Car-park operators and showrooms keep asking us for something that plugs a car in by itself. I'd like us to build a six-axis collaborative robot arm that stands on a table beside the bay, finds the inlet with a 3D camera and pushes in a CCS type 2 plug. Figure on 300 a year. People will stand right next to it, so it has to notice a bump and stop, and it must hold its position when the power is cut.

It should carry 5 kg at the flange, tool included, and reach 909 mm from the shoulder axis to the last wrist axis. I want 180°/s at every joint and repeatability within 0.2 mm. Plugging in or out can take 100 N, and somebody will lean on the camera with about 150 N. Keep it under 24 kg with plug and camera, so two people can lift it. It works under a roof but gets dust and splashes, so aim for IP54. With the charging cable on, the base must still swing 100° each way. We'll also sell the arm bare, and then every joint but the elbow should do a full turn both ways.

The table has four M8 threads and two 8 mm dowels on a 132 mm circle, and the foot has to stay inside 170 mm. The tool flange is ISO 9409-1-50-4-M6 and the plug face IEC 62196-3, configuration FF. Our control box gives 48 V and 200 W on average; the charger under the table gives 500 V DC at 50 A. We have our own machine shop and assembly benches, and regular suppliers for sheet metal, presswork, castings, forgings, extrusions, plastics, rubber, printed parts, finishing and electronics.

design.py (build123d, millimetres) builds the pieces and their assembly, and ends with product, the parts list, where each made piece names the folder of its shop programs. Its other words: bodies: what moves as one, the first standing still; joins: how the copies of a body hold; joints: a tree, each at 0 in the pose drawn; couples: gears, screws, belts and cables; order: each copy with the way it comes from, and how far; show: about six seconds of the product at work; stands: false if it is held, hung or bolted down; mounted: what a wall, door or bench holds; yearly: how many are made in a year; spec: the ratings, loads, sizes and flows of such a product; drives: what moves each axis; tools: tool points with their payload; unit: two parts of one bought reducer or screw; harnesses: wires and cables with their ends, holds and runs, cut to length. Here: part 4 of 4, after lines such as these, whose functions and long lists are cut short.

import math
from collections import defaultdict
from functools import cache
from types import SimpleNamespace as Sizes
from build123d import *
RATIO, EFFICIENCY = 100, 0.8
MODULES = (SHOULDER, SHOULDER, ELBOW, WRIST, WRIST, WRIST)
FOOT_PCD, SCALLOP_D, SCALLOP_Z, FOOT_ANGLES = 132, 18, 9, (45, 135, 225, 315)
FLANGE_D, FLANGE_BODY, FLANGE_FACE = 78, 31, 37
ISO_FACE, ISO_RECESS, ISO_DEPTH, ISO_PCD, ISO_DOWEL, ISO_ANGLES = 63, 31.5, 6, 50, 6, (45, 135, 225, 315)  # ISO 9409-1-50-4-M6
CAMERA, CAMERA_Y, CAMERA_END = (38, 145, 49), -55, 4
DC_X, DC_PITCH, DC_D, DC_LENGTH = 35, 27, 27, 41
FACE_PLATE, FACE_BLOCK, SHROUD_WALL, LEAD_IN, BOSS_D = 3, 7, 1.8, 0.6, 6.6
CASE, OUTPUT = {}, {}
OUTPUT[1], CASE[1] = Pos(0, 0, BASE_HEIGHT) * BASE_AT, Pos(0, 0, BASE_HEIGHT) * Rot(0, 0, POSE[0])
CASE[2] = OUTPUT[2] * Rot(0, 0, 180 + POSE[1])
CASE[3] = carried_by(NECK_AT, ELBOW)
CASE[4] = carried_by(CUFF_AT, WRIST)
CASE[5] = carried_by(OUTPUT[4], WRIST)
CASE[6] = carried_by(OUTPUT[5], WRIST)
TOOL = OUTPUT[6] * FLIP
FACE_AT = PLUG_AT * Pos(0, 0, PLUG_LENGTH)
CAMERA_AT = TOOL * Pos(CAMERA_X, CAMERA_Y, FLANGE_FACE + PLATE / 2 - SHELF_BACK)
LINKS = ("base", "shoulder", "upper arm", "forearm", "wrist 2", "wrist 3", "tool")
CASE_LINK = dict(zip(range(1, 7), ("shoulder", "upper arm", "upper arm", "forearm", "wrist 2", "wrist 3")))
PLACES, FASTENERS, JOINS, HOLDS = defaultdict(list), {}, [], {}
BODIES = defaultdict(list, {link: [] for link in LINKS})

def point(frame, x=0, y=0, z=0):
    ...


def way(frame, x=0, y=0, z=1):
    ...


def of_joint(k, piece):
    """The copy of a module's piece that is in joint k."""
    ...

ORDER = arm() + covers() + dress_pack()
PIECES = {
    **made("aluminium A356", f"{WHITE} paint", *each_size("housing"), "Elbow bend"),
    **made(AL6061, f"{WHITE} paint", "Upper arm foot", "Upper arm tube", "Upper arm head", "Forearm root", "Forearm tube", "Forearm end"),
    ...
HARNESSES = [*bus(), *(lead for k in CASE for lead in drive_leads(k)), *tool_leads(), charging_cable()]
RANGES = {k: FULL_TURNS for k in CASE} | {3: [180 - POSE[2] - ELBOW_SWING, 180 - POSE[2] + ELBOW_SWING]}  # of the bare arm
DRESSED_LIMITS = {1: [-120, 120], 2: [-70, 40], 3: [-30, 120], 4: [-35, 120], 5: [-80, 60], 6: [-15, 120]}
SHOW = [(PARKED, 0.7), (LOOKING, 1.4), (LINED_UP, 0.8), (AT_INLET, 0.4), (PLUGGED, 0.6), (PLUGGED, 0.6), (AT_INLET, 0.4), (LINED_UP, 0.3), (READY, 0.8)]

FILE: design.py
product = {
    "name": "EV charging collaborative robot arm",
    "yearly": 300,
    "pieces": PIECES,
    "bodies": dict(BODIES),
    "joins": JOINS,
    "joints": [*({"name": f"J{k}", "type": "hinge", "on": LINKS[k - 1], "moves": LINKS[k], "at": point(CASE[k]), "axis": way(CASE[k]), "range": RANGES[k],
                  "controller_limits_with_conduit": DRESSED_LIMITS[k]} for k in CASE),
               *({"name": f"J{k} rotor", "type": "hinge", "on": CASE_LINK[k], "moves": f"J{k} rotor", "at": point(CASE[k], z=j.web_z), "axis": way(CASE[k])} for k, j in enumerate(MODULES, 1))],
    "couples": [{"follows": f"J{k} rotor", "drive": f"J{k}", "ratio": RATIO if CASE_LINK[k] == LINKS[k] else -RATIO, "unit": True,
                 "between": [of_joint(k, "wave generator"), of_joint(k, "reducer case" if CASE_LINK[k] == LINKS[k] else "reducer output")]} for k in CASE],
    # rated: the reducer's limit for average torque, or what the motor gives at 80% efficiency where that is less
    # the payload counts the tool and the conduit's share. With all of it at full reach J2's motor is near its rating: there the controller
    # speeds J2 up by 220 degrees a second squared at most (145 N m)
    # peak: the reducer's limit; at 15, 10 and 5 A the motors give 146, 83 and 29 N m
    "drives": [{"joint": f"J{k}", "by": [of_joint(k, "stator"), of_joint(k, "rotor")], "rated": j.rated, "peak": j.gear.peak, "speed": 180, "brake": True} for k, j in enumerate(MODULES, 1)],
    "tools": [{"on": "Tool flange-1", "at": point(TOOL, z=FLANGE_FACE), "payload_kg": 5}],
    "harnesses": HARNESSES,
    "order": ORDER,
    "show": [{"move": {f"J{k}": angle for k, angle in enumerate(angles, 1)}, "seconds": seconds} for angles, seconds in SHOW],
    "stands": False,
    "mounted": ["Base-1", "Conduit foot-1"],
    "spec": {"grams": 21500, "volts": 48, "watts": 200, "mates": [["Tool flange-1", f"PCD {ISO_PCD}"], ["Base-1", f"PCD {FOOT_PCD}"]],
             "loads": [*({"on": "Plug face-1", "newtons": 100, "way": way(TOOL, z=z), "at": point(FACE_AT, DC_X, 0, FACE_PLATE)} for z in (-1, 1)),  # in and out, the limit of IEC 62196
                       {"on": "Camera-1", "newtons": 150, "way": way(TOOL, -1, 0, 0), "at": point(CAMERA_AT, CAMERA[0], -60, 17)}]},  # a hand leaning on it
}
